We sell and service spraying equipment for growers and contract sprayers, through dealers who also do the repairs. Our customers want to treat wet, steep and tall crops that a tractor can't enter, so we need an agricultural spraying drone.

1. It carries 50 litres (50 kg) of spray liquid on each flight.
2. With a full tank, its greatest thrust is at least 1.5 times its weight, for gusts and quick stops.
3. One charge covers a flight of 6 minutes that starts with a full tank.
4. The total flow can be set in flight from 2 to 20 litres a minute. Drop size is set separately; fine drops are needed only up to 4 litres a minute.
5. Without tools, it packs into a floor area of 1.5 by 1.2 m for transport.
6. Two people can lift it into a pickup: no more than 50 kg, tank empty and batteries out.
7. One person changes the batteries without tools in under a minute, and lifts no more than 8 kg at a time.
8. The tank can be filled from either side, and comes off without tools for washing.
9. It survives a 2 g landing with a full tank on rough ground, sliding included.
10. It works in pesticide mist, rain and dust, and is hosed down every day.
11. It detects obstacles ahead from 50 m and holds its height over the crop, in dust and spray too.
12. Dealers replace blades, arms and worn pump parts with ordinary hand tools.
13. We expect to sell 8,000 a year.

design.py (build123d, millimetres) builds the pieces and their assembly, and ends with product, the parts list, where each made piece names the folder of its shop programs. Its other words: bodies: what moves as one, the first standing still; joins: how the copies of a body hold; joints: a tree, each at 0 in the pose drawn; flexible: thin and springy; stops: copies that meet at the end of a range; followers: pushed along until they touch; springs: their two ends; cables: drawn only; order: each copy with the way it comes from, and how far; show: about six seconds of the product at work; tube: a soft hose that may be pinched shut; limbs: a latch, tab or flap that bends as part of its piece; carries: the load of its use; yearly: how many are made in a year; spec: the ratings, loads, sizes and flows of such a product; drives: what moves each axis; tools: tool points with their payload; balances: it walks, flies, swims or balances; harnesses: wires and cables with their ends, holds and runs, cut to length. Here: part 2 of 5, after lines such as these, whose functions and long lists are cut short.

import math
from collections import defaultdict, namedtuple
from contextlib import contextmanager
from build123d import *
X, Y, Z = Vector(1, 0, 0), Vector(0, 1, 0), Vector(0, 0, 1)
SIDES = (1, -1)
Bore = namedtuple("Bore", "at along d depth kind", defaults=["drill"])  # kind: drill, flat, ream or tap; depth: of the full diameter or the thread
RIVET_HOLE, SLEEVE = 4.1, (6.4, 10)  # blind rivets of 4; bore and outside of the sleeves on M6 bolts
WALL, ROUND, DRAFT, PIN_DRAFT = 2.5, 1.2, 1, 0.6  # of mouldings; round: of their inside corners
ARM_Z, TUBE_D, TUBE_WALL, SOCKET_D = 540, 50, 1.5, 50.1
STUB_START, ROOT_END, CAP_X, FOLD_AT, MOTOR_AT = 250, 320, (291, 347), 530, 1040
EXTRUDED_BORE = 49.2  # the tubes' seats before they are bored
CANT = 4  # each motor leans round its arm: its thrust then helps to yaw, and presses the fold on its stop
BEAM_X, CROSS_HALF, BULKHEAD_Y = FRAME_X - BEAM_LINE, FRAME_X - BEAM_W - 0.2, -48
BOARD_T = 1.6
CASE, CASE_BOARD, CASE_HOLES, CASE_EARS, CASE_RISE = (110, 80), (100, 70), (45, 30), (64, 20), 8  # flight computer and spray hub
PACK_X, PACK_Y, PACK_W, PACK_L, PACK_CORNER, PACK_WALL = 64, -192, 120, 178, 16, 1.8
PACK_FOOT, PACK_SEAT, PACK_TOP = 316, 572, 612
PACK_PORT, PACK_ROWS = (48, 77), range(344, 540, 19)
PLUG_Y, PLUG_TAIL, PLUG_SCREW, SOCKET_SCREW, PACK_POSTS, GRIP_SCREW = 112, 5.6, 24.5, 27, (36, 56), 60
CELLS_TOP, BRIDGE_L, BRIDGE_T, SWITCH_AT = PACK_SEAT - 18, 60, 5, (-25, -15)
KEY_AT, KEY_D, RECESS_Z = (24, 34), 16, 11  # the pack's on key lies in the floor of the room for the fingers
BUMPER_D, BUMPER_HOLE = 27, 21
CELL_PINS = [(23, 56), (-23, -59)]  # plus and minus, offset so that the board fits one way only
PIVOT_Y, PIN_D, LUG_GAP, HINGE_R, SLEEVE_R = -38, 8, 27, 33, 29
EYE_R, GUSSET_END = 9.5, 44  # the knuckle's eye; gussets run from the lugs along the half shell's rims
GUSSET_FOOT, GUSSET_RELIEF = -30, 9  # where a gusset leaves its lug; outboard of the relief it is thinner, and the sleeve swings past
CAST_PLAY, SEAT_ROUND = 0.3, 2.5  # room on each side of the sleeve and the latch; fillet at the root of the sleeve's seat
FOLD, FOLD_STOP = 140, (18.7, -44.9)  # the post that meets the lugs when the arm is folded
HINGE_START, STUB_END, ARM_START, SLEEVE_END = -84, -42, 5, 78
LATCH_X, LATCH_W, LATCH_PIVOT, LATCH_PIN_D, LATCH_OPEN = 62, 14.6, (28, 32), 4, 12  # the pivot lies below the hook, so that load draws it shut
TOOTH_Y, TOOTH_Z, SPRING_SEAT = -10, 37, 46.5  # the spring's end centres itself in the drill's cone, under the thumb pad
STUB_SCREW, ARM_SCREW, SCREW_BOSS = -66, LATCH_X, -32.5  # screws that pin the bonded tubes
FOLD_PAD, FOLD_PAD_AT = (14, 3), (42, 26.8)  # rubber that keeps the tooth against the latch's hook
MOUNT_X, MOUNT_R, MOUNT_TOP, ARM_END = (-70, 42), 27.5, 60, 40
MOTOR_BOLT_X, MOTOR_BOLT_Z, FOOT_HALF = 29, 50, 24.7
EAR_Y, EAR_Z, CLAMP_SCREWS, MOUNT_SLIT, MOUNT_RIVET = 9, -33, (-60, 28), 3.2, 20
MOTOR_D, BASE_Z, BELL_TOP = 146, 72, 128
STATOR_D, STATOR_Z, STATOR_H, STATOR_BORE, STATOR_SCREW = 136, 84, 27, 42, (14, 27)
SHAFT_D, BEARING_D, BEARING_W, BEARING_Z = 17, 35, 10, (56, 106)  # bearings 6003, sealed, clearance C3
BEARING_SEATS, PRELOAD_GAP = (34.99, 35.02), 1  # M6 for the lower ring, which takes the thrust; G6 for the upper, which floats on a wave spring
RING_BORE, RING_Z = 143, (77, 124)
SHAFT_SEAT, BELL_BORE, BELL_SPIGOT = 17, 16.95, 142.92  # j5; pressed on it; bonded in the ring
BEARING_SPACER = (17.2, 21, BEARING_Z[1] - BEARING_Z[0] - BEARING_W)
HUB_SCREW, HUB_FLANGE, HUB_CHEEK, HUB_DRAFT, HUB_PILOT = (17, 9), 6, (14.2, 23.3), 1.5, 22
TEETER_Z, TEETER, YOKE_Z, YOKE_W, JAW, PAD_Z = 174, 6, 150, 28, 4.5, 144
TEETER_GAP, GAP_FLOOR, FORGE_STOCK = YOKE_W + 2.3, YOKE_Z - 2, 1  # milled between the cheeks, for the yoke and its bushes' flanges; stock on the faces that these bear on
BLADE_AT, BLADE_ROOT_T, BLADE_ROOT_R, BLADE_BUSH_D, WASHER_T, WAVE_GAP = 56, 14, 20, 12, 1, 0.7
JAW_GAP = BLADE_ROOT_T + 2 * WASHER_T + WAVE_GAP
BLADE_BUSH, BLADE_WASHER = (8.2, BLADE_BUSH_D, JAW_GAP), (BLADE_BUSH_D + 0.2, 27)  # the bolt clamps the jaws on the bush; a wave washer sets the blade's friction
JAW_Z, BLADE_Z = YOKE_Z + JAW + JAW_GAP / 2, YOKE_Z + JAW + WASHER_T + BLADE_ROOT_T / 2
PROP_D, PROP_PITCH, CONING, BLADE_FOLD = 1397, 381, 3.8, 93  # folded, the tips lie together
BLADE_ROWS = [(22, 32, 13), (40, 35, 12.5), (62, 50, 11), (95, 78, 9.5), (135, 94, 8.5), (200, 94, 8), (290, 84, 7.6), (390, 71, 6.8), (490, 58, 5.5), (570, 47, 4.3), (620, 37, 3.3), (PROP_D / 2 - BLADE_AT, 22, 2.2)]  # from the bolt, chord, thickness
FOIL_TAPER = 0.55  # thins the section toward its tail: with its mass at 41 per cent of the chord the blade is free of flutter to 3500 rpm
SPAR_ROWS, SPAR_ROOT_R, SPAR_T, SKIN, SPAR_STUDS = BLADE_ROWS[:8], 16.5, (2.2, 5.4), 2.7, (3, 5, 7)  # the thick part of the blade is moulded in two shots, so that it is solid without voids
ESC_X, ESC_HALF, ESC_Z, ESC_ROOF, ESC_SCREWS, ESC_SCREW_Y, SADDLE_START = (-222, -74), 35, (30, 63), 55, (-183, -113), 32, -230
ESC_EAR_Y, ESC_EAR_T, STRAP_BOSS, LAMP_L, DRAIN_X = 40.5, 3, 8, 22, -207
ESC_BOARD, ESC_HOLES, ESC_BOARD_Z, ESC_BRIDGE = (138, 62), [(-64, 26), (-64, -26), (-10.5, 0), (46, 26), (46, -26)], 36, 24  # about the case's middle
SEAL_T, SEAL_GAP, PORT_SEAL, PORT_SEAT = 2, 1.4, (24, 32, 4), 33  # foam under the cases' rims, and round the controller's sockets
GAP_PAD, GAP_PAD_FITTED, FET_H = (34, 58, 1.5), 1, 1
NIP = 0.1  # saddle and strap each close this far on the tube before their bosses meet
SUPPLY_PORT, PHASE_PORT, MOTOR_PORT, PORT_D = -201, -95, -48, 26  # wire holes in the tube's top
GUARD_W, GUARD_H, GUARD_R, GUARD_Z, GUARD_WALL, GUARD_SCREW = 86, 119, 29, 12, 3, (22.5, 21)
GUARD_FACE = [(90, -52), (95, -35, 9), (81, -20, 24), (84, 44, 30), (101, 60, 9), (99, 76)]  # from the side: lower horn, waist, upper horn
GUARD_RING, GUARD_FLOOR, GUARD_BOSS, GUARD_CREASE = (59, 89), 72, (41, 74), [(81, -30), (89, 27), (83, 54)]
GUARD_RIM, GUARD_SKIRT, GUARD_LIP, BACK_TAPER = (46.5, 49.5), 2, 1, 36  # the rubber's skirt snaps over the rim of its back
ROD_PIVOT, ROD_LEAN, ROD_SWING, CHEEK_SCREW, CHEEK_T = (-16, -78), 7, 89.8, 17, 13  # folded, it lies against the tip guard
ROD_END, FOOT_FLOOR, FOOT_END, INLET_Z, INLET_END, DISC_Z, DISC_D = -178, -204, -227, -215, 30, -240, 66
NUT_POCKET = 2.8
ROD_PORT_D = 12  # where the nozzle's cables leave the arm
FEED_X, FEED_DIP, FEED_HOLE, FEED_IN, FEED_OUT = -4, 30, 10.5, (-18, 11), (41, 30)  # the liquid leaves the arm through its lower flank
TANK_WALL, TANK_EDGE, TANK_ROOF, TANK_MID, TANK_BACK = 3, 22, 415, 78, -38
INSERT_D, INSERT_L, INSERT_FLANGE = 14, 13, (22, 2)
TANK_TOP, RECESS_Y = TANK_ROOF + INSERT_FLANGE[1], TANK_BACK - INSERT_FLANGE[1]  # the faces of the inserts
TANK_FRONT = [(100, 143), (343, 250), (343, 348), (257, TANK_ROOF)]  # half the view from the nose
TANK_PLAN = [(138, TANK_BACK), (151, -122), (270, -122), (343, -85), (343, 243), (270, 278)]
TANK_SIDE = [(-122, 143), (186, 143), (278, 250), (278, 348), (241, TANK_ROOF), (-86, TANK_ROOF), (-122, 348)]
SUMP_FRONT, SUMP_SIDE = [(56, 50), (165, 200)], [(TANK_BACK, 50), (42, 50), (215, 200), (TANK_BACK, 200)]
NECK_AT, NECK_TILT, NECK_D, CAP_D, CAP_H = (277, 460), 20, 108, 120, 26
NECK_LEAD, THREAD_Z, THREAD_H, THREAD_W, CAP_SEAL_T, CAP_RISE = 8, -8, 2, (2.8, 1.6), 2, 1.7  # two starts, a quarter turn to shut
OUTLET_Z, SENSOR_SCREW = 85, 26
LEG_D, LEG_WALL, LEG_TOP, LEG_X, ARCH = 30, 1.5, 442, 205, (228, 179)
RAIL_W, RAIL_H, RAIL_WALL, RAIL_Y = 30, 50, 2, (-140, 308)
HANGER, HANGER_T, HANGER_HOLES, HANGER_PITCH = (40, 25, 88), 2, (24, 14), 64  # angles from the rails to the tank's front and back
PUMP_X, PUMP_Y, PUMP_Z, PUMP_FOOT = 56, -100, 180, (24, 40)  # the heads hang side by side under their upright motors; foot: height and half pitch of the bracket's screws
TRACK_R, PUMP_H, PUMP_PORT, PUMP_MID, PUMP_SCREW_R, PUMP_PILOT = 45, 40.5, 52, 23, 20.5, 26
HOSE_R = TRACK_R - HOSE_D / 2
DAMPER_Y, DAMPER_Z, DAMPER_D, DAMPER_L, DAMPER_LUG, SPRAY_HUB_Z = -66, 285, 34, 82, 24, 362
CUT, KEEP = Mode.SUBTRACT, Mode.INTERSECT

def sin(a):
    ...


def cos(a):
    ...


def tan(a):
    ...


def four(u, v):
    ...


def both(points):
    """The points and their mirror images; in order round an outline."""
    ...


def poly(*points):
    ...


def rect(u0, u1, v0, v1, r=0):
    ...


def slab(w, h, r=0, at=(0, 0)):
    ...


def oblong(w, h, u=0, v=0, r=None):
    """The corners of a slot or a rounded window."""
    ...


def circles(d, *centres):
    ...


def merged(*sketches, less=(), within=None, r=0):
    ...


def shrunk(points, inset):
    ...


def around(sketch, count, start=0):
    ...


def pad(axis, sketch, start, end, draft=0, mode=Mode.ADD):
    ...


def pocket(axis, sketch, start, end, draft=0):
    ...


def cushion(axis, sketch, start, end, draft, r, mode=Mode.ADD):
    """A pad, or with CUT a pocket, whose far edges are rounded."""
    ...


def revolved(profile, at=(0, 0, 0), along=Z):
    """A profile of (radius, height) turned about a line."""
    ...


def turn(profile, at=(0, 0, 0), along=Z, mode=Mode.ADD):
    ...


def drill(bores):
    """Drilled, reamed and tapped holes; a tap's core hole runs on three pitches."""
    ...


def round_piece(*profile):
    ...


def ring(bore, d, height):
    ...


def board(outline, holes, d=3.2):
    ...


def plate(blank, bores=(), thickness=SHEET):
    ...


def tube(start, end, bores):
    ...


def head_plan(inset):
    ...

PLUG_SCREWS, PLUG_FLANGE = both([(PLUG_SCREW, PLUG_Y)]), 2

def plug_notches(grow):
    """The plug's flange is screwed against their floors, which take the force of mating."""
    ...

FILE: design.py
def make_battery_head():
    high, corners = PACK_TOP - PACK_SEAT - 4, four(*PACK_PORT)
    grips = [(0, s * GRIP_SCREW) for s in SIDES]
    with BuildPart() as room:
        pad("z", head_plan(WALL), 0, high - WALL, 3)
        fillet(room.edges().group_by(Axis.Z)[-1], 5 - WALL)
        cushion("z", slab(85, 101, 12.5), high, RECESS_Z, 8, ROUND + WALL, CUT)
        fillet(room.faces().sort_by(Axis.Z)[-1].inner_wires()[0].edges(), ROUND)
        pocket("z", circles(BUMPER_HOLE + 2 * WALL, *corners), high, 0, DRAFT)
        pocket("z", circles(9, *grips), high, high - 14, DRAFT)
        pocket("z", plug_notches(WALL), high, PLUG_FLANGE, DRAFT)
    with BuildPart() as head:
        pad("z", head_plan(0), 0, high, 3)
        fillet(head.edges().group_by(Axis.Z)[-1], 5)
        pad("z", slab(96, PACK_L + 10, 3), 0, 3)  # the rim that rests on the bay
        pad("z", circles(BUMPER_D, *corners), 0, high, DRAFT)
        add(room.part, mode=CUT)
        cushion("z", slab(80, 96, 10), high, RECESS_Z + WALL, 8, ROUND, CUT)  # room for the fingers
        pocket("z", circles(KEY_D + 0.2, KEY_AT), RECESS_Z, RECESS_Z + WALL)
        cushion("z", circles(BUMPER_HOLE, *corners), high, 3, DRAFT, ROUND, CUT)
        pocket("z", circles(4.5, *corners), 0, 3)
        pocket("z", circles(3.5, *grips), high, high - 12, PIN_DRAFT)
        pocket("z", plug_notches(0), high, PLUG_FLANGE + WALL, DRAFT)
        pocket("z", circles(3.4, *PLUG_SCREWS), PLUG_FLANGE, PLUG_FLANGE + WALL)
    return head.part


def make_battery_key():  # translucent, for the charge lamps; its flange is bonded under the floor, its stem stands 0.4 over the switch
    r = KEY_D / 2
    return round_piece((0, -1.9), (1.4, -1.9), (1.6, 2.5), (r - 1.2, 2.5), (r - 1, -1), (r + 3, -1), (r + 2.9, 0), (r, 0), (r - 0.2, 3.5, 0.8), (0, 3.5))


def make_battery_grip():
    with BuildPart() as grip:
        pad("z", slab(28, 2 * GRIP_SCREW + 24, 9), 0, 4, 3)
        fillet(grip.edges().group_by(Axis.Z)[-1], 2)
        pocket("z", circles(4.5, (0, GRIP_SCREW), (0, -GRIP_SCREW)), 0, 4)
    return grip.part


PACK_BOARD = both([(31, -70), (42, -63), (54, -63, 3), (54, 63, 3), (42, 63), (31, 70), (23, 70, 3), (23, PLUG_Y - 13), (17.5, PLUG_Y - 7), (17.5, PLUG_Y + 12, 3)])
PACK_BOARD_Z = PACK_SEAT + 2
BRIDGE_H = PACK_BOARD_Z - GAP_PAD_FITTED - CELLS_TOP


def bridge_section():
    wall, tip = PACK_WALL + 0.05 - PACK_W / 2, SWITCH_AT[0] + GAP_PAD[1] / 2
    return poly((wall, 1.5), (wall + BRIDGE_T, 1.5), (wall + BRIDGE_T, BRIDGE_H - BRIDGE_T, 2), (tip, BRIDGE_H - BRIDGE_T), (tip, BRIDGE_H), (wall, BRIDGE_H))


def make_heat_bridge():  # leads the pack switch's 15 W out to the shell, past the cells
    with BuildPart() as bridge:
        pad("y", bridge_section(), -BRIDGE_L / 2, BRIDGE_L / 2)
    return bridge.part


def make_battery_board():
    return board(merged(poly(*PACK_BOARD), less=[circles(6, *both([(PLUG_TAIL, PLUG_Y)]), *CELL_PINS)]), four(*PACK_POSTS), 5.5)


# ---------------------------------------------------------------- arm hinge
LATCH_CHEEKS = [(LATCH_X + s * (LATCH_W / 2 + CAST_PLAY + 2.5)) for s in SIDES]
HINGE_BORES = [Bore((0, PIVOT_Y, HINGE_R), -Z, PIN_D, 2 * HINGE_R + 1, "ream"), Bore((STUB_SCREW, SCREW_BOSS, 0), Y, 5, 9.5, "tap"),
               *[Bore((LATCH_CHEEKS[0] + 3, LATCH_PIVOT[0], s * LATCH_PIVOT[1]), -X, LATCH_PIN_D + 0.1, 27) for s in SIDES]]
HINGE_MOUTH = -35
HINGE_CORE = [(0, HINGE_START), (24.6, HINGE_START), (23.9, STUB_END - 0.5), (22, STUB_END - 0.5), (21.8, HINGE_MOUTH + 2), (0, HINGE_MOUTH + 2)]
LUG_FRONT = [(GUSSET_END, 0), (21, -8, 35), (11, GUSSET_FOOT, 10)]


def sleeve_r(x):
    """The arm's sleeve and the half shell round it are slightly conical."""
    return SLEEVE_R + x * tan(PIN_DRAFT)


def hinge_casting():
    """A socket, two lugs, and the half shell in which the open arm lies. It serves either way up."""
    r = sleeve_r(90)
    trough = poly((-15, -r - CAST_PLAY, 4), (r + 0.03, -r - CAST_PLAY, r), (r + 0.03, r + CAST_PLAY, r), (-15, r + CAST_PLAY, 4))
    with BuildPart() as lugs:
        pad("y", poly((-41, -HINGE_R, 16), (GUSSET_END + 2, -HINGE_R), (GUSSET_END + 2, HINGE_R), (-41, HINGE_R, 16)), 0, PIVOT_Y - 13, DRAFT)
        pad("z", poly((-46, 0), *LUG_FRONT, (10.5, PIVOT_Y - 11, 10), (-8, PIVOT_Y - 11, 12), (-30, -29, 10), (-46, -26)), -40, 40, mode=KEEP)
    with BuildPart() as hinge:
        turn([(0, HINGE_START), (27.3, HINGE_START, 1), (27.8, -58), (29.5, -56, 1), (29.5, -38), (HINGE_R - 0.5, -26, 4), (HINGE_R - 0.5, LATCH_CHEEKS[0]), (0, LATCH_CHEEKS[0])], along=X)
        pocket("z", rect(0, 90, -50, 0), -50, 50)
        add(lugs.part)
        pad("y", circles(11.5, (STUB_SCREW, 0)), -26, SCREW_BOSS, 3)
        for x in LATCH_CHEEKS:
            with BuildPart():
                pad("y", slab(5, 90, 0, (x, 0)), 0, 36, DRAFT)
                pad("x", poly((0, -43), (3.4, -43), (35, -42.68, 7), (35, 42.68, 7), (3.4, 43), (0, 43)), x - 4, x + 4, mode=KEEP)
        pad("y", circles(9, (LATCH_X, 0)), 30, HINGE_R, 3)
        pad("y", circles(4, (LATCH_X, 0)), HINGE_R, HINGE_R + 2, 5)  # the latch spring's peg
        cushion("x", trough, 90, -SEAT_ROUND, PIN_DRAFT, SEAT_ROUND, CUT)  # its floor stops the sleeve
        cushion("x", rect(GUSSET_FOOT, 0, -r - CAST_PLAY, r + CAST_PLAY, 4), 90, GUSSET_RELIEF, PIN_DRAFT, SEAT_ROUND, CUT)
        pocket("z", poly((GUSSET_END, 0), (90, (90 - GUSSET_END) * tan(PIN_DRAFT)), (90, -5)), -50, 50)
        turn([(0, HINGE_MOUTH), (LUG_GAP - 0.6, HINGE_MOUTH, 9), (LUG_GAP - 0.6, 1), (0, 1)], along=X, mode=CUT)
        pocket("y", poly((HINGE_MOUTH, 0.6 - LUG_GAP, 9), (30, 0.6 - LUG_GAP), (30, LUG_GAP - 0.6), (HINGE_MOUTH, LUG_GAP - 0.6, 9)), 0, PIVOT_Y - 14, -DRAFT)
        turn(HINGE_CORE, along=X, mode=CUT)
    return hinge.part


def socket_profile(mouth, floor):
    """The bored seat of an arm tube, with its lead-in."""
    r, lead = SOCKET_D / 2, math.copysign(0.5, floor - mouth)
    return [(0, mouth), (r + 0.5, mouth), (r, mouth + lead), (r, floor), (0, floor)]


def make_hinge_body():
    with BuildPart() as hinge:
        add(hinge_casting())
        turn(socket_profile(HINGE_START, STUB_END), along=X, mode=CUT)
        drill(HINGE_BORES)
    return hinge.part


BARREL_HALF = LUG_GAP - 1.4  # leaves room between the lugs for the casting's growth across its parting
KNUCKLE_BORES = [Bore((0, PIVOT_Y, BARREL_HALF), -Z, PIN_D + 2, 2 * BARREL_HALF + 1, "ream"), Bore((ARM_SCREW, SCREW_BOSS, 0), Y, 5, 9.5, "tap")]


def knuckle_casting():
    web = poly((-EYE_R, PIVOT_Y - EYE_R, EYE_R - 0.5), (FOLD_STOP[0], PIVOT_Y - EYE_R), (32, -26), (6, -26), (1, PIVOT_Y + EYE_R), (-EYE_R, PIVOT_Y + EYE_R, EYE_R - 0.5))
    with BuildPart() as collar:
        turn([(0, LATCH_X - 10), (SLEEVE_R - 1, LATCH_X - 10), (HINGE_R - 1, LATCH_X - 8), (HINGE_R - 1, LATCH_X + 8), (SLEEVE_R - 1, LATCH_X + 10), (0, LATCH_X + 10)], along=X)
        pad("x", poly((-50, -40), (-3, -40), (-1, 0), (-3, 40), (-50, 40)), 0, 90, mode=KEEP)
    with BuildPart() as knuckle:
        turn([(0, 1), (sleeve_r(1), 1, 1), (sleeve_r(LATCH_X - 2), LATCH_X - 2), (sleeve_r(LATCH_X - 2), SLEEVE_END, 1), (0, SLEEVE_END)], along=X)
        add(collar.part)
        for s in SIDES:
            pad("z", web, 0, s * BARREL_HALF, DRAFT)
            pad("z", rect(ARM_SCREW - 6, ARM_SCREW + 6, SCREW_BOSS, -26, 1), 0, s * 5.5, DRAFT)
            pad("z", circles(9, FOLD_STOP), 0, s * (HINGE_R - 1.5), DRAFT)
            pocket("z", poly((9, -41, 1.5), (15.5, -40, 1.5), (24, -30, 1.5), (9, -30, 1.5)), s * BARREL_HALF, s * 2, 2)
            pocket("z", slab(FOLD_PAD[0] + 1, 10, 1, (FOLD_PAD_AT[0], FOLD_PAD_AT[1] + 5)), 0, s * 16, -DRAFT)  # seat of the rubber pad
            pocket("z", circles(PIN_D + 1.5, (0, PIVOT_Y)), s * BARREL_HALF, 0, DRAFT)
            pad("z", rect(LATCH_X - 7, LATCH_X + 7, TOOTH_Y - 0.1, -1, 1), s * 26, s * TOOTH_Z, DRAFT)  # the latch's tooth
        turn([(0, 0), (24, 0), (21.8, 2.5), (22, ARM_START + 0.5), (23.6, ARM_START + 0.5), (24.7, SLEEVE_END), (0, SLEEVE_END)], along=X, mode=CUT)
    return knuckle.part


def make_knuckle():
    with BuildPart() as knuckle:
        add(knuckle_casting())
        turn(socket_profile(SLEEVE_END, ARM_START), along=X, mode=CUT)
        drill(KNUCKLE_BORES)
    return knuckle.part


def make_fold_pad():
    with BuildPart() as rubber:
        pad("z", circles(FOLD_PAD[0]), 0, FOLD_PAD[1])
    return rubber.part


LATCH_BORES = [Bore((LATCH_W / 2, *LATCH_PIVOT), -X, LATCH_PIN_D + 0.1, LATCH_W + 1), Bore((0, 39.5, 0), Y, 8, SPRING_SEAT - 40)]


def make_arm_latch(drilled=True):
    """Thumb pad below, hook above; the hook's ramp rides over the tooth as the arm is swung out."""
    hook = TOOTH_Y - 0.2
    outline = poly((40.7, -8, 2), (50, -8, 3), (48, 26, 20), (34, 49, 12), (-20, 47, 3), (-22, 43, 1), (hook - 2, TOOTH_Z - 4.2), (hook, TOOTH_Z - 4.2), (hook, TOOTH_Z), (17, TOOTH_Z, 4), (25, 28, 5), (40.7, 15, 8))
    with BuildPart() as latch:
        for s in SIDES:
            pad("x", outline, 0, s * LATCH_W / 2, 2)
            pocket("x", poly((-15, 40, 1), (22, 40, 3), (27, 38, 3), (33, 38, 1), (33.5, 42.5, 2), (30, 46, 2), (-17, 44.5, 1)), s * LATCH_W / 2, s * 2, 4)
            pocket("x", poly((32, 26, 1), (45.5, 13, 1), (45, 26, 1), (36, 39, 1)), s * LATCH_W / 2, s * 2, 4)
            pocket("x", circles(3.7, LATCH_PIVOT), s * LATCH_W / 2, 0, 3)
        if drilled:
            drill(LATCH_BORES)
    return latch.part


def make_latch_spring():
    return ring(4.6, 6.2, SPRING_SEAT - HINGE_R)


Pin = namedtuple("Pin", "d grip head_d head_h groove clip")  # groove and clip: DIN 6799
HINGE_PIN = Pin(PIN_D - 0.04, 2 * HINGE_R - 1, 13, 3, 7, 0.9)
TEETER_PIN = Pin(PIN_D - 0.04, 2 * HUB_CHEEK[1] - 1, 13, 3, 7, 0.9)
LATCH_PIN = Pin(LATCH_PIN_D - 0.04, LATCH_W + 9.9, 7, 1.5, 3.2, 0.6)


def pin_profile(pin, grooved=True):
    r, end = pin.d / 2, -pin.grip - pin.clip - 3
    groove = [(r, -pin.grip), (pin.groove / 2, -pin.grip), (pin.groove / 2, -pin.grip - pin.clip - 0.05), (r, -pin.grip - pin.clip - 0.05)]
    return [(0, pin.head_h), (pin.head_d / 2 - 0.7, pin.head_h), (pin.head_d / 2, pin.head_h - 0.7), (pin.head_d / 2, 0), (r, 0), *(groove if grooved else []), (r, end + 0.6), (r - 0.4, end), (0, end)]


def make_hinge_pin():
    return round_piece(*pin_profile(HINGE_PIN))


def make_teeter_pin():
    return round_piece(*pin_profile(TEETER_PIN))


def make_latch_pin():
    return round_piece(*pin_profile(LATCH_PIN))


# ---------------------------------------------------------------- arm end and motor
def feed_bores(r):
    return [Bore((FEED_X, s * r * cos(FEED_DIP), -r * sin(FEED_DIP)), Vector(0, -s * cos(FEED_DIP), sin(FEED_DIP)), FEED_HOLE, 5) for s in SIDES]


ARM_TUBE_X = (FOLD_AT + ARM_START - MOTOR_AT, ARM_END)
ARM_TUBE_BORES = ([Bore((x, 0, TUBE_D / 2), -Z, PORT_D, 8, "flat") for x in (SUPPLY_PORT, PHASE_PORT, MOTOR_PORT)] + [Bore((ROD_PIVOT[0], 0, -TUBE_D / 2), Z, ROD_PORT_D, 4)] + feed_bores(TUBE_D / 2)
                  + [Bore((x, 0, -TUBE_D / 2), Z, RIVET_HOLE, 4) for x in (MOUNT_RIVET, DRAIN_X)]
                  + [Bore((FOLD_AT + ARM_SCREW - MOTOR_AT, s * TUBE_D / 2 * cos(CANT), -TUBE_D / 2 * sin(CANT)), Vector(0, -s * cos(CANT), sin(CANT)), 5.2, 4) for s in SIDES])


def make_arm_tube():
    return tube(*ARM_TUBE_X, ARM_TUBE_BORES)


def mount_section(ears=True):
    """A ring with two walls above that take the motor's foot; at the rear it has clamp ears below, still bridged at their tips."""
    inside = [(FOOT_HALF - (BASE_Z - z) * tan(DRAFT), z, r) for z, r in ((MOUNT_R, 3), (MOUNT_TOP + 1, 0))]
    body = merged(circles(2 * MOUNT_R), poly(*both([(MOUNT_R, 0), (MOUNT_R, MOUNT_TOP, 1)])), less=[poly(*both(inside))])
    if ears:
        return merged(body, rect(-EAR_Y, EAR_Y, EAR_Z - 6, -20, 2), less=[circles(TUBE_D), rect(-MOUNT_SLIT / 2, MOUNT_SLIT / 2, EAR_Z - 4, 0)])
    return merged(body, less=[circles(EXTRUDED_BORE)])


MOUNT_SLOPE = [(MOUNT_X[0], 31), (-42, MOUNT_TOP)]
MOUNT_BORES = ([Bore((x, s * MOUNT_R, MOTOR_BOLT_Z), Y * -s, 5.3, 5) for x in (-MOTOR_BOLT_X, MOTOR_BOLT_X) for s in SIDES] + [Bore((MOTOR_PORT, 0, MOUNT_R), -Z, PORT_D, 9, "flat")]
               + [Bore((MOUNT_X[1], s * GUARD_SCREW[0], GUARD_SCREW[1]), -X, 4, 11, "tap") for s in SIDES])
FRONT_MOUNT_BORES = MOUNT_BORES + [Bore((MOUNT_RIVET, 0, -MOUNT_R), Z, RIVET_HOLE, 5)]
REAR_MOUNT_BORES = (MOUNT_BORES + [Bore((x, EAR_Y, EAR_Z), -Y, 5.5, EAR_Y - 1) for x in CLAMP_SCREWS] + [Bore((x, -EAR_Y, EAR_Z), Y, 5, EAR_Y + 0.5, "tap") for x in CLAMP_SCREWS]
                    + [Bore((ROD_PIVOT[0] + s * CHEEK_SCREW, EAR_Y, EAR_Z), -Y, 4, 2 * EAR_Y + 2, "tap") for s in SIDES]
                    + [Bore((ROD_PIVOT[0], 0, EAR_Z - 6), Z, ROD_PORT_D, 16, "flat")] + feed_bores(MOUNT_R))


def motor_mount(ears, bores):
    with BuildPart() as mount:
        pad("x", mount_section(ears), *MOUNT_X)
        pocket("y", poly(*MOUNT_SLOPE, (MOUNT_X[0], MOUNT_TOP)), -40, 40)
        if ears:
            pocket("x", slab(MOUNT_SLIT, 14, 0, (0, EAR_Z)), *MOUNT_X)
        else:
            turn(socket_profile(*MOUNT_X), along=X, mode=CUT)
        drill(bores)
    return mount.part


def make_front_motor_mount():
    return motor_mount(False, FRONT_MOUNT_BORES)


def make_rear_motor_mount():
    return motor_mount(True, REAR_MOUNT_BORES)


BASE_TOP, SPRING_FLOOR = BEARING_Z[1] + BEARING_W - 0.5, BEARING_Z[1] - PRELOAD_GAP
STATOR_SCREWS = four(*STATOR_SCREW)
BASE_BORES = ([Bore((x, s * FOOT_HALF, MOTOR_BOLT_Z), Y * -s, 5, 15, "tap") for x in (-MOTOR_BOLT_X, MOTOR_BOLT_X) for s in SIDES]
              + [Bore((*p, STATOR_Z), -Z, 4, 9, "tap") for p in STATOR_SCREWS])


def vents(inner, outer):
    return around(poly((inner, -0.36 * inner, 3), (outer, -0.4 * outer, 5), (outer + 3, 0, 30), (outer, 0.4 * outer, 5), (inner, 0.36 * inner, 3)), 6)


def base_casting():
    low, r, guide = BEARING_Z[0], BEARING_D / 2, BEARING_SPACER[1] / 2 + 0.4  # a web keeps the spacer on the axis until the shaft comes
    with BuildPart() as base:
        turn([(0, low - 0.5), (21.2, low - 0.5), (21.8, BASE_Z, 1.5), (70, BASE_Z), (69.9, BASE_Z + 3), (23.5, BASE_Z + 3, 1), (23.2, STATOR_Z + 0.5), (22, STATOR_Z + 0.5), (21.4, BASE_TOP + 0.5), (0, BASE_TOP + 0.5)])
        pad("z", around(slab(9, 2 * FOOT_HALF, 1.5, (MOTOR_BOLT_X, 0)), 2), BASE_Z, MOTOR_BOLT_Z - 5, DRAFT)
        pad("z", around(rect(19, MOTOR_BOLT_X, -2.2, 2.2), 2), BASE_Z, low + 2, 2)
        pocket("z", around(slab(4, 38, 1.5, (MOTOR_BOLT_X, 0)), 2), BASE_Z + 3, MOTOR_BOLT_Z + 10, 3)
        pad("z", circles(8.5, *STATOR_SCREWS), BASE_Z + 2, STATOR_Z + 0.5, 2)
        pocket("z", vents(40, 59), BASE_Z + 3, BASE_Z, 5)
        turn([(0, low - 1), (r - 0.3, low - 1), (r - 0.7, low + BEARING_W - 0.5), (15.4, low + BEARING_W - 0.5), (15.2, BASE_Z), (guide, BASE_Z), (guide + 0.1, BASE_Z + 3), (14.4, BASE_Z + 3),
              (15, SPRING_FLOOR + 0.5), (r - 0.7, SPRING_FLOOR + 0.5), (r - 0.3, BASE_TOP + 1), (0, BASE_TOP + 1)], mode=CUT)
    return base.part


def make_motor_base():
    low, (r, upper), seat = BEARING_Z[0], (d / 2 for d in BEARING_SEATS), STATOR_BORE / 2 - 0.02
    with BuildPart() as base:
        add(base_casting())
        turn([(0, low - 2), (r + 0.5, low - 2), (r + 0.5, low - 0.5), (r, low), (r, low + BEARING_W), (0, low + BEARING_W)], mode=CUT)  # seats for 6003 bearings
        turn([(0, SPRING_FLOOR), (upper, SPRING_FLOOR), (upper, BASE_TOP - 0.5), (upper + 0.5, BASE_TOP), (seat - 0.5, BASE_TOP), (seat, BASE_TOP - 0.5), (seat, STATOR_Z), (36, STATOR_Z), (36, BASE_TOP + 2), (0, BASE_TOP + 2)], mode=CUT)
        drill(BASE_BORES)
    return base.part


BELL_NOSE = BEARING_Z[1] + BEARING_W
BELL_BORES = [Bore((*p, BELL_TOP), -Z, 5, 12, "tap") for p in four(*HUB_SCREW)]


def bell_casting():
    r, under = MOTOR_D / 2, RING_Z[1]
    with BuildPart() as bell:
        turn([(7.8, BELL_TOP), (r - 0.2, BELL_TOP, 1.5), (r, under - 0.5), (RING_BORE / 2 + 0.6, under - 0.5), (RING_BORE / 2 + 0.4, under - 6), (69, under - 6), (68.5, under + 0.5, 1.5),
              (25.5, under + 0.5, 1.5), (24.5, under - 4), (11.4, under - 4), (11, BELL_NOSE - 0.5), (8.2, BELL_NOSE - 0.5)])
        pad("z", around(rect(23, 70, -1.7, 1.7), 6, 30), under + 1, under - 3.5, 4)  # ribs, which also fan the windings
        pocket("z", vents(34, 57), under, BELL_TOP, 5)
    return bell.part


def make_motor_bell():
    r, spigot, under = BELL_BORE / 2, BELL_SPIGOT / 2, RING_Z[1]
    with BuildPart() as bell:
        add(bell_casting())
        turn([(0, BELL_NOSE - 1), (13, BELL_NOSE - 1), (13, BELL_NOSE), (r, BELL_NOSE), (r, BELL_TOP), (0, BELL_TOP)], mode=CUT)
        turn([(spigot - 0.5, under - 7), (80, under - 7), (80, under), (spigot, under), (spigot, under - 5.5), (spigot - 0.5, under - 6)], mode=CUT)
        drill(BELL_BORES)
    return bell.part


def make_magnet_ring():
    return ring(RING_BORE, MOTOR_D, RING_Z[1] - RING_Z[0])


SHAFT_END, SHAFT_HEAD = BEARING_Z[0] + 0.8, (HUB_PILOT - 0.1, 3)
SHAFT_BORES = [Bore((0, 0, SHAFT_END), Z, 8, 17, "tap")]


def make_motor_shaft():
    r, head = SHAFT_SEAT / 2, SHAFT_HEAD[0] / 2
    with BuildPart() as shaft:
        turn([(0, SHAFT_END), (r - 0.5, SHAFT_END), (r, SHAFT_END + 1), (r, BELL_TOP), (head, BELL_TOP), (head, BELL_TOP + SHAFT_HEAD[1] - 0.5), (head - 0.5, BELL_TOP + SHAFT_HEAD[1]), (0, BELL_TOP + SHAFT_HEAD[1])])
        drill(SHAFT_BORES)
    return shaft.part


def make_bearing_spacer():  # the shaft's screw clamps through it, and not through the balls
    return ring(*BEARING_SPACER)


HUB_BORES = [Bore((0, HUB_CHEEK[1], TEETER_Z), -Y, PIN_D, 2 * HUB_CHEEK[1] + 1, "ream"), *[Bore((*p, BELL_TOP), Z, 5.5, HUB_FLANGE + 1) for p in four(*HUB_SCREW)]]
HUB_SPOT_D, PILOT_DEEP = 9, SHAFT_HEAD[1] + 0.2  # seats of the screws' heads; the hub pilots on the shaft's head

def hub_forging():
    """Two peaked cheeks on a round foot with four wells for its screws; the pad lies between two stops for the yoke."""
    deck, (inner, outer), reach = BELL_TOP + HUB_FLANGE, HUB_CHEEK, 24
    stop = TEETER_Z - (TEETER_Z - YOKE_Z + (reach - 0.2) * sin(TEETER)) / cos(TEETER)
    top = TEETER_Z + 11
    lean, bed = (top - deck) * tan(HUB_DRAFT), inner + (PAD_Z - deck) * tan(HUB_DRAFT)
    land_top = TEETER_Z + 5
    land = TEETER_GAP / 2 - FORGE_STOCK - (land_top - PAD_Z) * tan(HUB_DRAFT)
    with BuildPart() as hub:
        pad("z", circles(57), BELL_TOP, top, 3)
        pad("y", poly((-30, BELL_TOP), (30, BELL_TOP), (30, TEETER_Z - 8), (0, TEETER_Z + 13, 14), (-30, TEETER_Z - 8)), -30, 30, mode=KEEP)
        pocket("x", poly(*both([(bed, PAD_Z, 2), (inner + lean, top)])), -30, 30)
        pocket("x", merged(*[poly((s * outer, deck, 3), (s * 30, deck), (s * 30, top), (s * (outer - lean), top)) for s in SIDES]), -30, 30)
        cushion("z", merged(*[rect(a * 11, a * 40, b * 2.8, b * bed, 3) for a, b in four(1, 1)]), PAD_Z + 2, deck + 0.5, 3, 2, CUT)
        pad("z", around(rect(10.1, reach, -2.5, 2.5, 1.5), 2), PAD_Z, stop, 3)
        pad("z", around(rect(-9.5, 9.5, land, inner + 5), 2), PAD_Z, land_top, HUB_DRAFT)  # stock of the thrust faces
    return hub.part


def make_rotor_hub():
    with BuildPart() as hub:
        add(hub_forging())
        pocket("z", slab(60, TEETER_GAP), GAP_FLOOR, TEETER_Z + 12)
        pocket("z", circles(HUB_PILOT), BELL_TOP, BELL_TOP + PILOT_DEEP)
        pocket("z", circles(HUB_SPOT_D, *four(*HUB_SCREW)), PAD_Z, BELL_TOP + HUB_FLANGE)
        drill(HUB_BORES)
    return hub.part


YOKE_TOP, JAW_SEAT = 2 * JAW_Z - YOKE_Z, JAW_Z - YOKE_Z - 0.5
YOKE_TIP, JAW_ROOT = BLADE_AT + 19, BLADE_AT - BLADE_ROOT_R
YOKE_SEAT_D = 19  # faced for the flanges of the bushes
YOKE_BORES = [Bore((0, YOKE_W / 2, TEETER_Z), -Y, PIN_D + 2, YOKE_W + 1, "ream"), *[Bore((s * BLADE_AT, 0, YOKE_TOP), -Z, 8.2, YOKE_TOP - YOKE_Z + 1) for s in SIDES]]


def yoke_forging():
    outline = poly(*both([(YOKE_TIP, YOKE_Z, 3), (YOKE_TIP, YOKE_TOP, 3), (22, YOKE_TOP, 12), (7, TEETER_Z + 9, 8)]))
    with BuildPart() as yoke:
        pad("y", outline, 0, YOKE_W / 2, 3)
        fillet(yoke.edges().group_by(Axis.Y)[-1], 1.5)
        pocket("y", merged(*[rect(s * 6, s * (JAW_ROOT - 11), YOKE_Z + 3.5, TEETER_Z - 5.5, 5) for s in SIDES]), YOKE_W / 2, 3, 5)
        fillet(yoke.edges().filter_by_position(Axis.Y, 2.9, 3.1), 3)
        pad("y", circles(13, (0, TEETER_Z)), YOKE_W / 2, YOKE_W / 2 + FORGE_STOCK, 5)  # stock of the bush's seat
        mirror(about=Plane.XZ)
    return yoke.part


def make_blade_yoke():
    with BuildPart() as yoke:
        add(yoke_forging())
        for s in SIDES:
            pocket("y", circles(YOKE_SEAT_D, (0, TEETER_Z)), s * YOKE_W / 2, s * YOKE_W)
        pocket("y", merged(*[rect(s * (JAW_ROOT - 6), s * 90, JAW_Z - JAW_GAP / 2, JAW_Z + JAW_GAP / 2, 6) for s in SIDES]), -YOKE_W, YOKE_W)
        seats = [rect(s * (JAW_ROOT - 2), s * 90, JAW_Z + k * JAW_SEAT, JAW_Z + k * 30, 5.6) for s in SIDES for k in SIDES]  # flats for the bolt and its nut
        pocket("y", merged(*seats), -YOKE_W, YOKE_W)
        drill(YOKE_BORES)
    return yoke.part


def foil_share(x):
    """From 0 at the flat root to 1 where the aerofoil is whole."""
    return min((x - BLADE_ROWS[0][0]) / 90, 1)


def blade_point(row, share, side=0):
    """A point of a blade's section, a share of the chord behind its nose: on the back (1), the face (-1) or the camber line."""
    x, chord, thick = row
    blend = foil_share(x)
    twist = blend * math.degrees(math.atan(PROP_PITCH / (2 * math.pi * max(x + BLADE_AT, 170))))
    foil = 10 * (0.2969 * share ** 0.5 - 0.126 * share - 0.3516 * share ** 2 + 0.2843 * share ** 3 - 0.1036 * share ** 4) * (1 - FOIL_TAPER * share) / (1 - FOIL_TAPER / 4)
    oval = 2 * math.sqrt(share * (1 - share))
    half = (thick - 0.4) / 2 * (blend * foil + (1 - blend) * oval) + 0.55 * share
    ahead, camber = chord * (0.5 - 0.15 * blend - share), 0.16 * blend * chord * share * (1 - share)
    return Vector(x, ahead * cos(twist), ahead * sin(twist) + camber + side * half + (x - BLADE_ROWS[0][0]) * tan(CONING))


def spar_point(row, share, side=0):
    """The same for the spar, which follows the camber line through the thick part of the section."""
    x, _, thick = row
    nose, tail = 0.15 - 0.06 * foil_share(x), 0.85 - 0.35 * foil_share(x) ** 2
    half = (min(max(thick - 2 * SKIN, SPAR_T[0]), SPAR_T[1]) - 0.5) * math.sqrt(share * (1 - share)) + 0.5 * share
    return blade_point(row, nose + (tail - nose) * share) + Z * side * half


def blade_section(row):
    shares = [(1 - cos(18 * k)) / 2 for k in range(11)]
    points = [blade_point(row, s, 1) for s in shares[:0:-1]] + [blade_point(row, s, -1) for s in shares]
    return Face(Wire([Edge.make_spline(points, parameters=list(range(len(points)))), Edge.make_line(points[-1], points[0])]))


def spar_section(row):  # an octagon, blunt at nose and tail
    return Face(Wire.make_polygon([spar_point(row, share, s) for s in SIDES for share in (0.04, 0.3, 0.7, 1)[::-s]]))


def wing(sections, r, thick, ruled=False):
    """A loft of sections on a flat root, with the bore for the bush."""
    with BuildPart() as form:
        loft(sections, ruled)
        with BuildPart():
            for s in SIDES:
                pad("z", merged(circles(2 * r), poly((0, -r), (r + 8, -r, 6), (r + 8, r, 6), (0, r))), 0, s * thick / 2, 2)
        for s in SIDES:
            pad("z", rect(-r - 0.2, 2 - r, -3.1, 3.1), 0, s * 1.5, DRAFT)  # land for the gate
        for s in SIDES:
            pocket("z", circles(BLADE_BUSH_D + 0.3), s * BLADE_ROOT_T / 2, 0, PIN_DRAFT)
    return form.part


def blade_form():
    return wing([blade_section(row) for row in BLADE_ROWS], BLADE_ROOT_R, BLADE_ROOT_T)


def make_anticlockwise_spar():
    with BuildPart() as spar:
        add(wing([spar_section(row) for row in SPAR_ROWS], SPAR_ROOT_R, SPAR_T[1], ruled=True))
        for row in (SPAR_ROWS[k] for k in SPAR_STUDS):  # studs keep it in the middle of the second mould
            high = row[2] / 2 - 0.6
            turn([(0, -high), (0.5, -high), (2, 0), (0.5, high), (0, high)], spar_point(row, 0.5) - Vector(4, 0, 4 * tan(CONING)))
    return spar.part


def make_anticlockwise_blade():
    with BuildPart() as blade:
        add(blade_form())
        add(make_anticlockwise_spar(), mode=CUT)
    return blade.part


def make_clockwise_spar():
    with BuildPart() as spar:
        mirror(make_anticlockwise_spar(), Plane.XZ)
    return spar.part


def make_clockwise_blade():
    with BuildPart() as blade:
        mirror(make_anticlockwise_blade(), Plane.XZ)
    return blade.part


def make_blade_bush():
    return ring(*BLADE_BUSH)


def make_blade_washer():
    return ring(*BLADE_WASHER, WASHER_T)


ESC_MID = sum(ESC_X) / 2
ESC_BOLTS = [(x, s * ESC_SCREW_Y) for x in ESC_SCREWS for s in SIDES]
ESC_EARS = [(x, s * ESC_EAR_Y) for x in ESC_SCREWS for s in SIDES]
ESC_POSTS = [(ESC_MID + x, y) for x, y in ESC_HOLES]
ESC_RIM, LAMP_X = ESC_Z[0] + SEAL_GAP, ESC_X[0] + 1.5 + LAMP_L / 2


def make_controller_saddle():
    top, under = ESC_Z[0], ESC_Z[0] - WALL
    ribs = (SADDLE_START + 1.5, -175, -121, ESC_X[1] - 1.5)
    with BuildPart() as saddle:
        pad("z", merged(rect(SADDLE_START, ESC_X[1] + 1, -ESC_HALF - 1, ESC_HALF + 1, 5), *[slab(11, 2 * ESC_EAR_Y + 11, 5.4, (x, 0)) for x in ESC_SCREWS]), under, top)
        pad("z", rect(SADDLE_START, ESC_X[1], -28.8, 28.8, 2), under, NIP, DRAFT)
        pad("z", circles(10, *ESC_BOLTS), under, NIP, DRAFT)
        pad("z", circles(9.5, *ESC_EARS), under, ESC_RIM - 11, DRAFT)
        cushion("z", merged(*[rect(a + 1.1, b - 1.1, -26, 26, 2) for a, b in zip(ribs, ribs[1:])]), NIP, under, 0.6, ROUND, CUT)
        pocket("x", circles(TUBE_D), SADDLE_START - 1, 0)
        pad("z", circles(8.5, *ESC_EARS), top, ESC_RIM, DRAFT)  # these limit the squeeze on the seal
        pocket("z", circles(5.05, *ESC_EARS), ESC_RIM, ESC_RIM - 9, 0.5)  # for brass inserts
        pocket("z", circles(3.5, *ESC_BOLTS), NIP, under, PIN_DRAFT)
        pad("z", circles(PORT_D - 0.3, (SUPPLY_PORT, 0)), under, 19, DRAFT)  # lines the tube's wire hole, and keeps the clamp from creeping round
        pocket("z", circles(PORT_D - 3, (SUPPLY_PORT, 0)), top, 19, PIN_DRAFT)
        pocket("z", circles(PORT_SEAL[0], (PHASE_PORT, 0)), under, top)
        for x in (SUPPLY_PORT, PHASE_PORT):
            pad("z", merged(circles(PORT_SEAL[1] - 1.5, (x, 0)), less=[circles(PORT_SEAL[0] + 1.5, (x, 0))]), top, PORT_SEAT, DRAFT)  # seats of the foam rings
    return saddle.part


DRAIN_END = -39


def make_controller_strap():
    with BuildPart() as strap:
        turn([(0, SADDLE_START), (29.5, SADDLE_START), (29.5, SADDLE_START + 10), (28, SADDLE_START + 13), (28, ESC_X[1]), (0, ESC_X[1])], along=X)
        pad("z", rect(SADDLE_START, ESC_X[1], -40, 40), -NIP, -40, DRAFT, KEEP)
        pad("z", circles(10, *ESC_BOLTS), -NIP, -STRAP_BOSS, DRAFT)
        pad("z", circles(7.5, (DRAIN_X, 0)), -26, DRAIN_END, 2)  # drains the tube
        pocket("x", circles(TUBE_D), SADDLE_START - 1, 0)
        pocket("z", circles(4.7, *ESC_BOLTS), -NIP, -STRAP_BOSS, 0.5)
        pocket("z", circles(3.5, (DRAIN_X, 0)), -24, DRAIN_END, DRAFT)
    return strap.part


ESC_SINK_Z = ESC_BOARD_Z + BOARD_T + FET_H + GAP_PAD_FITTED
CONTROLLER_BORES = [Bore((*p, ESC_BOARD_Z + BOARD_T), Z, 3, 8, "tap") for p in ESC_POSTS]


def make_controller_case(drilled=True):
    (x0, x1), top, roof, well, half = ESC_X, ESC_Z[1], ESC_ROOF, ESC_MID + ESC_BRIDGE, GAP_PAD[0] / 2
    with BuildPart() as room:
        pad("z", rect(x0 + 2, x1 - 2, 2 - ESC_HALF, ESC_HALF - 2, 4), ESC_RIM, roof - 2, 2)
        pocket("z", rect(well - half - 1, well + half + 1, -40, 40), roof, ESC_SINK_Z, 3)  # comes down on the transistors
        pocket("z", circles(7.4, *ESC_POSTS), roof, ESC_BOARD_Z + BOARD_T, 2)  # the board hangs on the same casting, which so sets the pad's squeeze
        pocket("z", merged(*[rect(well, x, y - 3, y + 3) for x, y in ESC_POSTS[3:]]), roof, ESC_SINK_Z + 1, 2)
    with BuildPart() as case:
        pad("z", rect(x0, x1, -ESC_HALF, ESC_HALF, 6), ESC_RIM, roof, 2)
        pad("z", merged(*[slab(11, 2 * ESC_EAR_Y + 11, 5.4, (x, 0)) for x in ESC_SCREWS]), ESC_RIM, ESC_RIM + ESC_EAR_T, 2)
        add(room.part, mode=CUT)
        pad("z", merged(*[rect(x0 + LAMP_L + 3, x1 - 5, y - 1.4, y + 1.4) for y in range(-32, 33, 8)]), roof, top, 3)  # cooling fins
        pocket("z", merged(*[rect(well - half + 2, well + half - 2, y - 2.4, y + 2.4, 1.5) for y in range(-28, 29, 8)]), roof, ESC_SINK_Z + 3, 3)
        pocket("z", circles(4.7, *ESC_EARS), ESC_RIM, ESC_RIM + ESC_EAR_T, 2)
        pocket("z", slab(12, 32, 3, (LAMP_X, 0)), roof - 2, roof, 2)  # the position lamp shines through here
        if drilled:
            drill(CONTROLLER_BORES)
    return case.part


LENS_W = 2 * ESC_HALF - 4


def make_lamp_lens():
    high = ESC_Z[1] - ESC_ROOF
    with BuildPart() as room:
        pad("z", slab(LAMP_L - 4, LENS_W - 4, 5), 0, high - 2, 3)
        fillet(room.edges().group_by(Axis.Z)[-1], 3)
    with BuildPart() as lens:
        pad("z", slab(LAMP_L, LENS_W, 7), 0, high, 3)
        fillet(lens.edges().group_by(Axis.Z)[-1], 5)
        add(room.part, mode=CUT)
    return lens.part


def rim_seal_blank(w, h, r):
    """A frame of foam under the rim of a case."""
    return oblong(w + 2, h + 2, r=r + 1), [], [oblong(w - 7, h - 7, r=r - 3.5)]


CONTROLLER_SEAL, SPRAY_HUB_SEAL = rim_seal_blank(ESC_X[1] - ESC_X[0], 2 * ESC_HALF, 6), rim_seal_blank(*CASE, 6)


def make_controller_seal():
    return plate(CONTROLLER_SEAL, thickness=SEAL_T)


def make_spray_hub_seal():
    return plate(SPRAY_HUB_SEAL, thickness=SEAL_T)


ARM_PLUG = (TUBE_D - 2 * TUBE_WALL + 1, 10)


def make_arm_plug():  # foam, pressed into the tube's end
    with BuildPart() as plug:
        pad("z", circles(ARM_PLUG[0]), 0, ARM_PLUG[1])
    return plug.part


def make_controller_board():
    return board(slab(*ESC_BOARD, 3), ESC_HOLES)


def guard_outline(inset):
    return slab(GUARD_W - 2 * inset, GUARD_H - 2 * inset, GUARD_R - inset, (0, GUARD_Z))


def guard_form(inset):
    """A waisted cushion with a horn above and below, and a sunk ring round a creased middle."""
    middle, back, front, floor = (0, GUARD_Z), GUARD_RIM[1], 102, GUARD_FLOOR - inset
    with BuildPart() as form:
        pad("x", guard_outline(inset), back, front, 2)
        pad("y", shrunk([(0, GUARD_FACE[0][1]), *GUARD_FACE, (0, GUARD_FACE[-1][1])], inset), -GUARD_W, GUARD_W, mode=KEEP)
        pocket("x", slab(*(v + 2 * inset for v in GUARD_RING), 16 + inset, middle), front, floor, 3)
        face = [f for f in form.faces() if f.center().X > floor + 1 and f.normal_at().X > 0.3]
        edges = [e for f in face for e in f.edges()]
        fillet([e for e in edges if edges.count(e) == 1], 5 - inset)
        with BuildPart():
            pad("x", slab(*(v - 2 * inset for v in GUARD_BOSS), 8 - inset, middle), floor, front - 10, 6)
            pad("y", poly((floor, GUARD_CREASE[0][1]), *[(x - inset, z) for x, z in GUARD_CREASE], (floor, GUARD_CREASE[-1][1])), -GUARD_W, GUARD_W, mode=KEEP)
    return form.part


def make_tip_guard():
    lip = GUARD_RIM[0] - GUARD_LIP
    with BuildPart() as guard:
        add(guard_form(0))
        add(guard_form(GUARD_WALL), mode=CUT)
        with BuildPart():
            pad("x", guard_outline(0), GUARD_RIM[1], lip, 8)
            pocket("x", guard_outline(GUARD_SKIRT), *GUARD_RIM)
            pocket("x", guard_outline(GUARD_SKIRT), GUARD_RIM[0], lip, BACK_TAPER)
    return guard.part


BACK_SOCKET = both([(15.3, EAR_Z - 7, 2), (15.3, -24.8, 4), (MOUNT_R + 0.7, -11.9, MOUNT_R), (MOUNT_R + 0.7, MOUNT_TOP + 0.7, 1.5)])  # takes the end of either motor mount


def guard_back_form(inset):
    """It tapers from the guard's rim onto the mount, and is cut back above to leave the motor's screws free."""
    start, upper = 14, MOTOR_BOLT_X + 9 + inset
    with BuildPart() as form:
        pad("x", guard_outline(GUARD_SKIRT + inset / cos(BACK_TAPER)), *GUARD_RIM)
        pad("x", guard_outline(GUARD_SKIRT + inset / cos(BACK_TAPER)), GUARD_RIM[0], start + 6 + inset, BACK_TAPER)
        pocket("y", poly((start, 4 - 2 * inset), (upper, 40 - inset / 2, 10 + inset), (upper, 80), (start, 80)), -GUARD_W, GUARD_W)
        cushion("x", shrunk(BACK_SOCKET, -inset), start, MOUNT_X[1] + (3 if inset else 0), DRAFT, ROUND / 4 + inset, CUT)
    return form.part


def make_guard_back():
    with BuildPart() as back:
        add(guard_back_form(0))
        add(guard_back_form(2), mode=CUT)
        pocket("x", circles(4.5, *both([GUARD_SCREW])), MOUNT_X[1], MOUNT_X[1] + 3)
    return back.part


# ---------------------------------------------------------------- nozzle rod
def make_rod_cheek():
    up = EAR_Z - ROD_PIVOT[1]
    screws = both([(CHEEK_SCREW, up)])
    room = poly((1.2, -18, 1.6), (18.2, -18, 16), (24.5, up + 2.5, 0.9), (22, up + 2.5, 0.9), (22, up - 5, 4.8), (12, up - 5, 4.8), (12, up + 2.5, 1.6), (1.2, up + 2.5, 1.6), (1.2, 7, 1.6), (7, 7, 4), (7, -7, 4), (1.2, -7, 1.6))  # either side of a rib
    with BuildPart() as cheek:
        pad("y", poly(*both([(21, -21, 19), (28, up + 5.5, 4)])), 0, CHEEK_T, 2)
        fillet(cheek.edges().group_by(Axis.Y)[-1], 2)
        cushion("y", merged(room, room.mirror(Plane.YZ)), 0, CHEEK_T - 3, DRAFT, ROUND / 2, CUT)
        pocket("y", merged(circles(4.7, *screws), circles(6.5)), 0, CHEEK_T, 0.5)
        pocket("y", hexagon(10.3), CHEEK_T, CHEEK_T - NUT_POCKET, DRAFT)  # keeps the nut from turning with the knob
    return cheek.part


ROD_SHOULDER, ROD_SCREW_Z, ROD_OUTLET = -27.5, ROD_END + 7, -136  # outlet: of the valve's lead
ROD_BORES = [Bore((0, 23, ROD_OUTLET), -Y, 7, 46), Bore((0, EAR_Y, 0), -Y, 6.2, 2 * EAR_Y + 1), *[Bore((s * 25.4, 0, ROD_SCREW_Z), X * -s, 3.2, 4) for s in SIDES]]
ROD_OUTSIDE = [(18, ROD_SHOULDER, 4), (19.3, -112, 80), (25, -156, 40), (25.5, ROD_END)]


def make_nozzle_rod(drilled=True):
    root = ROD_SHOULDER - 2
    with BuildPart() as fork:
        horn = [(x, (EAR_Z - 6.05 - ROD_PIVOT[1] - x * sin(ROD_LEAN)) / cos(ROD_LEAN)) for x in (-6, -14.6)]  # meets the motor mount when the rod hangs down
        pad("y", poly((-15.5, root), (15.5, root), (14.8, 12, 14), *horn), -10, 10)
        pad("x", merged(*[poly((s * 4.7, root), (s * EAR_Y, root), (s * EAR_Y, 42), (s * 5.5, 42)) for s in SIDES]), -20, 20, mode=KEEP)
    with BuildPart() as rod:
        turn([(0, ROD_SHOULDER), *ROD_OUTSIDE, (23, ROD_END), (22.5, -156, 38), (16.8, -112, 82), (15.5, root - 1, 1.5), (0, root - 1)])
        add(fork.part)
        pocket("z", slab(26, 8.6, 3), ROD_SHOULDER + 1, root - 2)  # the cable enters here
        if drilled:
            drill(ROD_BORES)
    return rod.part


ROD_SPACER_L = 9.9


def make_rod_spacer():  # the knob squeezes the fork against it
    return ring(*SLEEVE, ROD_SPACER_L)


FOOT_BORES = [Bore((s * 22.6, 0, ROD_SCREW_Z), X * -s, 4, 5) for s in SIDES]  # for brass inserts
ATOMIZER_SCREWS, FOOT_DUCT = both([(12.5, 0)]), rect(-4, 4, 9.2, 18.2, 2.5)


def make_nozzle_foot(drilled=True):
    with BuildPart() as foot:
        turn([(4, FOOT_FLOOR), (19, FOOT_FLOOR, ROUND), (19.6, ROD_END + 13), (22.5, ROD_END + 13), (22.85, ROD_END), (24, ROD_END), (22.5, ROD_END - 10), (21.5, FOOT_END), (19, FOOT_END), (18.7, FOOT_FLOOR - 3, ROUND), (4, FOOT_FLOOR - 3)])
        pad("z", rect(-6, 6, 7, 20, 2), FOOT_FLOOR - 2, FOOT_END + 2, DRAFT)  # the feed duct
        pad("y", circles(18, (0, INLET_Z)), 19.2, INLET_END, DRAFT)
        pocket("z", FOOT_DUCT, FOOT_END, FOOT_FLOOR - 3, DRAFT)
        pocket("y", circles(7, (0, INLET_Z)), INLET_END, 14, DRAFT)
        pocket("y", circles(11.06, (0, INLET_Z)), INLET_END, INLET_END - 10.2, 0.5)  # for the valve's brass insert
        pocket("z", circles(3.4, *ATOMIZER_SCREWS), FOOT_FLOOR, FOOT_FLOOR - 3)
        if drilled:
            drill(FOOT_BORES)
    return foot.part


def d_bore(d, flat):
    return merged(circles(d), less=[rect(flat, d, -d, d)])


def make_spray_disc():
    r = DISC_D / 2
    with BuildPart() as disc:
        turn([(0, 0), (20, 0), (r, 4), (r, 5.5), (20, 2.2), (6, 2.2, 1.5), (5.6, 10), (0, 10)])
        pad("z", around(poly((18, -0.6), (r - 1, -0.9), (r - 1, 0.9), (18, 0.6)), 24), 2, 7.5, DRAFT)  # ribs that lead the liquid to the rim
        turn([(20, 0), (r, 0), (r, 4)], mode=CUT)
        pocket("z", d_bore(6.25, 2.65), 10, 0, PIN_DRAFT)
    return disc.part


# ---------------------------------------------------------------- spray module
def seat(at, out):
    """The place of a round part whose +z points along out."""
    return Plane(at, z_dir=out).location


FLANK = Vector(TANK_FRONT[1][1] - TANK_FRONT[0][1], 0, TANK_FRONT[0][0] - TANK_FRONT[1][0]).normalized()  # out of the tank's sloping underside
ARCH_GAP = (Vector(ARCH[0], 0, ARCH[1]) - Vector(TANK_FRONT[0][0], 0, TANK_FRONT[0][1])).dot(FLANK)
ARCH_SEATS = [Plane((s * (ARCH[0] - ARCH_GAP * FLANK.X), TANK_MID, ARCH[1] - ARCH_GAP * FLANK.Z), x_dir=Y, z_dir=(s * FLANK.X, 0, FLANK.Z)).location for s in SIDES]
NECKS = [Pos(s * NECK_AT[0], TANK_MID, NECK_AT[1]) * Rot(0, s * NECK_TILT, 0) for s in SIDES]
HOSE_X, PORT_Z, FOOT_Z = PUMP_X - HOSE_R, PUMP_Z - PUMP_MID, PUMP_Z + PUMP_FOOT[0]
DRAIN = seat((0, 8, SUMP_FRONT[0][1]), -Z)
BROW = (Vector(0, *TANK_SIDE[3]) - Vector(0, *TANK_SIDE[4])).normalized()  # down the facet between roof and front
HANGER_X = BEAM_X - RAIL_W / 2
HANGER_WALLS = [Plane((0, RECESS_Y, LEG_TOP - HANGER_PITCH), x_dir=X, z_dir=-Y).location,
                Plane(Vector(0, *TANK_SIDE[4]) + BROW * 42, x_dir=-X, z_dir=X.cross(BROW)).offset(INSERT_FLANGE[1]).location]  # steep walls, which take the load in their own plane
INSERTS = {6: [arch * Pos(0, 0, INSERT_FLANGE[1]) for arch in ARCH_SEATS] + [wall * Pos(s * (HANGER_X - HANGER_HOLES[0]), 0, 0) for wall in HANGER_WALLS for s in SIDES]
              + [seat((x, RECESS_Y, z), -Y) for x, z in both([(PUMP_X + s * PUMP_FOOT[1], FOOT_Z) for s in SIDES] + [(HOSE_X, DAMPER_Z + s * DAMPER_LUG) for s in SIDES])],
           4: [seat((x, RECESS_Y, SPRAY_HUB_Z + z), -Y) for x, z in four(*CASE_EARS)] + [seat((s * SENSOR_SCREW, TANK_MID, TANK_TOP), Z) for s in SIDES]}
TANK_BORES = [Bore((0, TANK_MID, TANK_ROOF), -Z, 22, TANK_WALL + 2), Bore(DRAIN.position, Z, 22, TANK_WALL + 2), *[Bore((s * HOSE_X, TANK_BACK, OUTLET_Z), Y, 22, TANK_WALL + 2) for s in SIDES],
              *[Bore(place.position, -Plane(place).z_dir, INSERT_D, TANK_WALL + 4) for places in INSERTS.values() for place in places]]


def thread_rib(root, tip, z, span):
    """Two opposite stretches of the necks' thread, each with its middle across y at height z."""
    rise = NECK_LEAD * span / 360
    foot, crest = THREAD_W[0] / 2, THREAD_W[1] / 2
    section = poly((root, -foot), (tip, -crest), (tip, crest), (root, foot)).moved(Plane.XZ.location)
    rib = Solid.sweep(section, Edge.make_helix(NECK_LEAD, rise, root), is_frenet=True)
    return [rib.moved(Pos(0, 0, z - rise / 2) * Rot(0, 0, 90 * s - span / 2)) for s in SIDES]


def tank_form(inset, spouts=0):
    """The tank, or the room in it: a faceted belly, a sump, a recess for batteries and pumps, and two necks, longer by spouts."""
    with BuildPart() as sump:
        pad("y", shrunk(both(SUMP_FRONT), inset), -300, 300)
        pad("x", shrunk(SUMP_SIDE, inset), -400, 400, mode=KEEP)
        fillet(sump.edges().filter_by_position(Axis.Z, 0, 190), TANK_EDGE - inset)
    with BuildPart() as form:
        pad("y", shrunk(both(TANK_FRONT), inset), -300, 300)
        pad("z", shrunk(both(TANK_PLAN), inset), 0, 500, mode=KEEP)
        pad("x", shrunk(TANK_SIDE, inset), -400, 400, mode=KEEP)

        def recess_corners():
            return form.edges().filter_by(Axis.Z).filter_by_position(Axis.Y, TANK_BACK - 25, TANK_BACK + 5)

        fillet(recess_corners(), 20 + inset)
        fillet(form.edges() - recess_corners(), TANK_EDGE - inset)
        add(sump.part)
        r = NECK_D / 2 - inset
        add([revolved([(0, spouts), (r, spouts), (r, -26), (r + 12, -90), (0, -90)]).moved(neck) for neck in NECKS])
        fillet(form.edges(Select.NEW), 6 + inset)
        if not inset:
            with BuildPart(mode=Mode.PRIVATE) as thread:
                add(thread_rib(r - 0.1, r - 0.1 + THREAD_H, THREAD_Z, 150))
                pad("z", poly(*both([(r - 10, -60), (r - 1, 0), (r - 10, 60)])), 0, -20, mode=KEEP)  # runs out before the parting
            add([rib.moved(neck) for rib in thread.solids() for neck in NECKS])
    return form.part


def make_tank():
    with BuildPart() as tank:
        add(tank_form(0))
        add(tank_form(TANK_WALL, 1), mode=CUT)
        drill(TANK_BORES)
    return tank.part


CAP_LUG_Z = THREAD_Z - CAP_RISE - 2.08


def cap_windows(grow=0):
    """The mould reaches the lugs through these, outside the sealing face; they lean 3 degrees where steel shuts on steel."""
    deep, inner, outer = 4 - CAP_LUG_Z, NECK_D / 2 + 0.25 - grow, NECK_D / 2 + 2.6 + grow
    with BuildPart() as windows:
        turn([(inner, CAP_LUG_Z), (inner - deep * tan(3), 4), (outer, 4), (outer - deep * tan(PIN_DRAFT), CAP_LUG_Z)])
        pad("z", slab(28.4 + 2 * grow, 2 * CAP_D), 4, CAP_LUG_Z, 3, KEEP)
    return windows.solids()
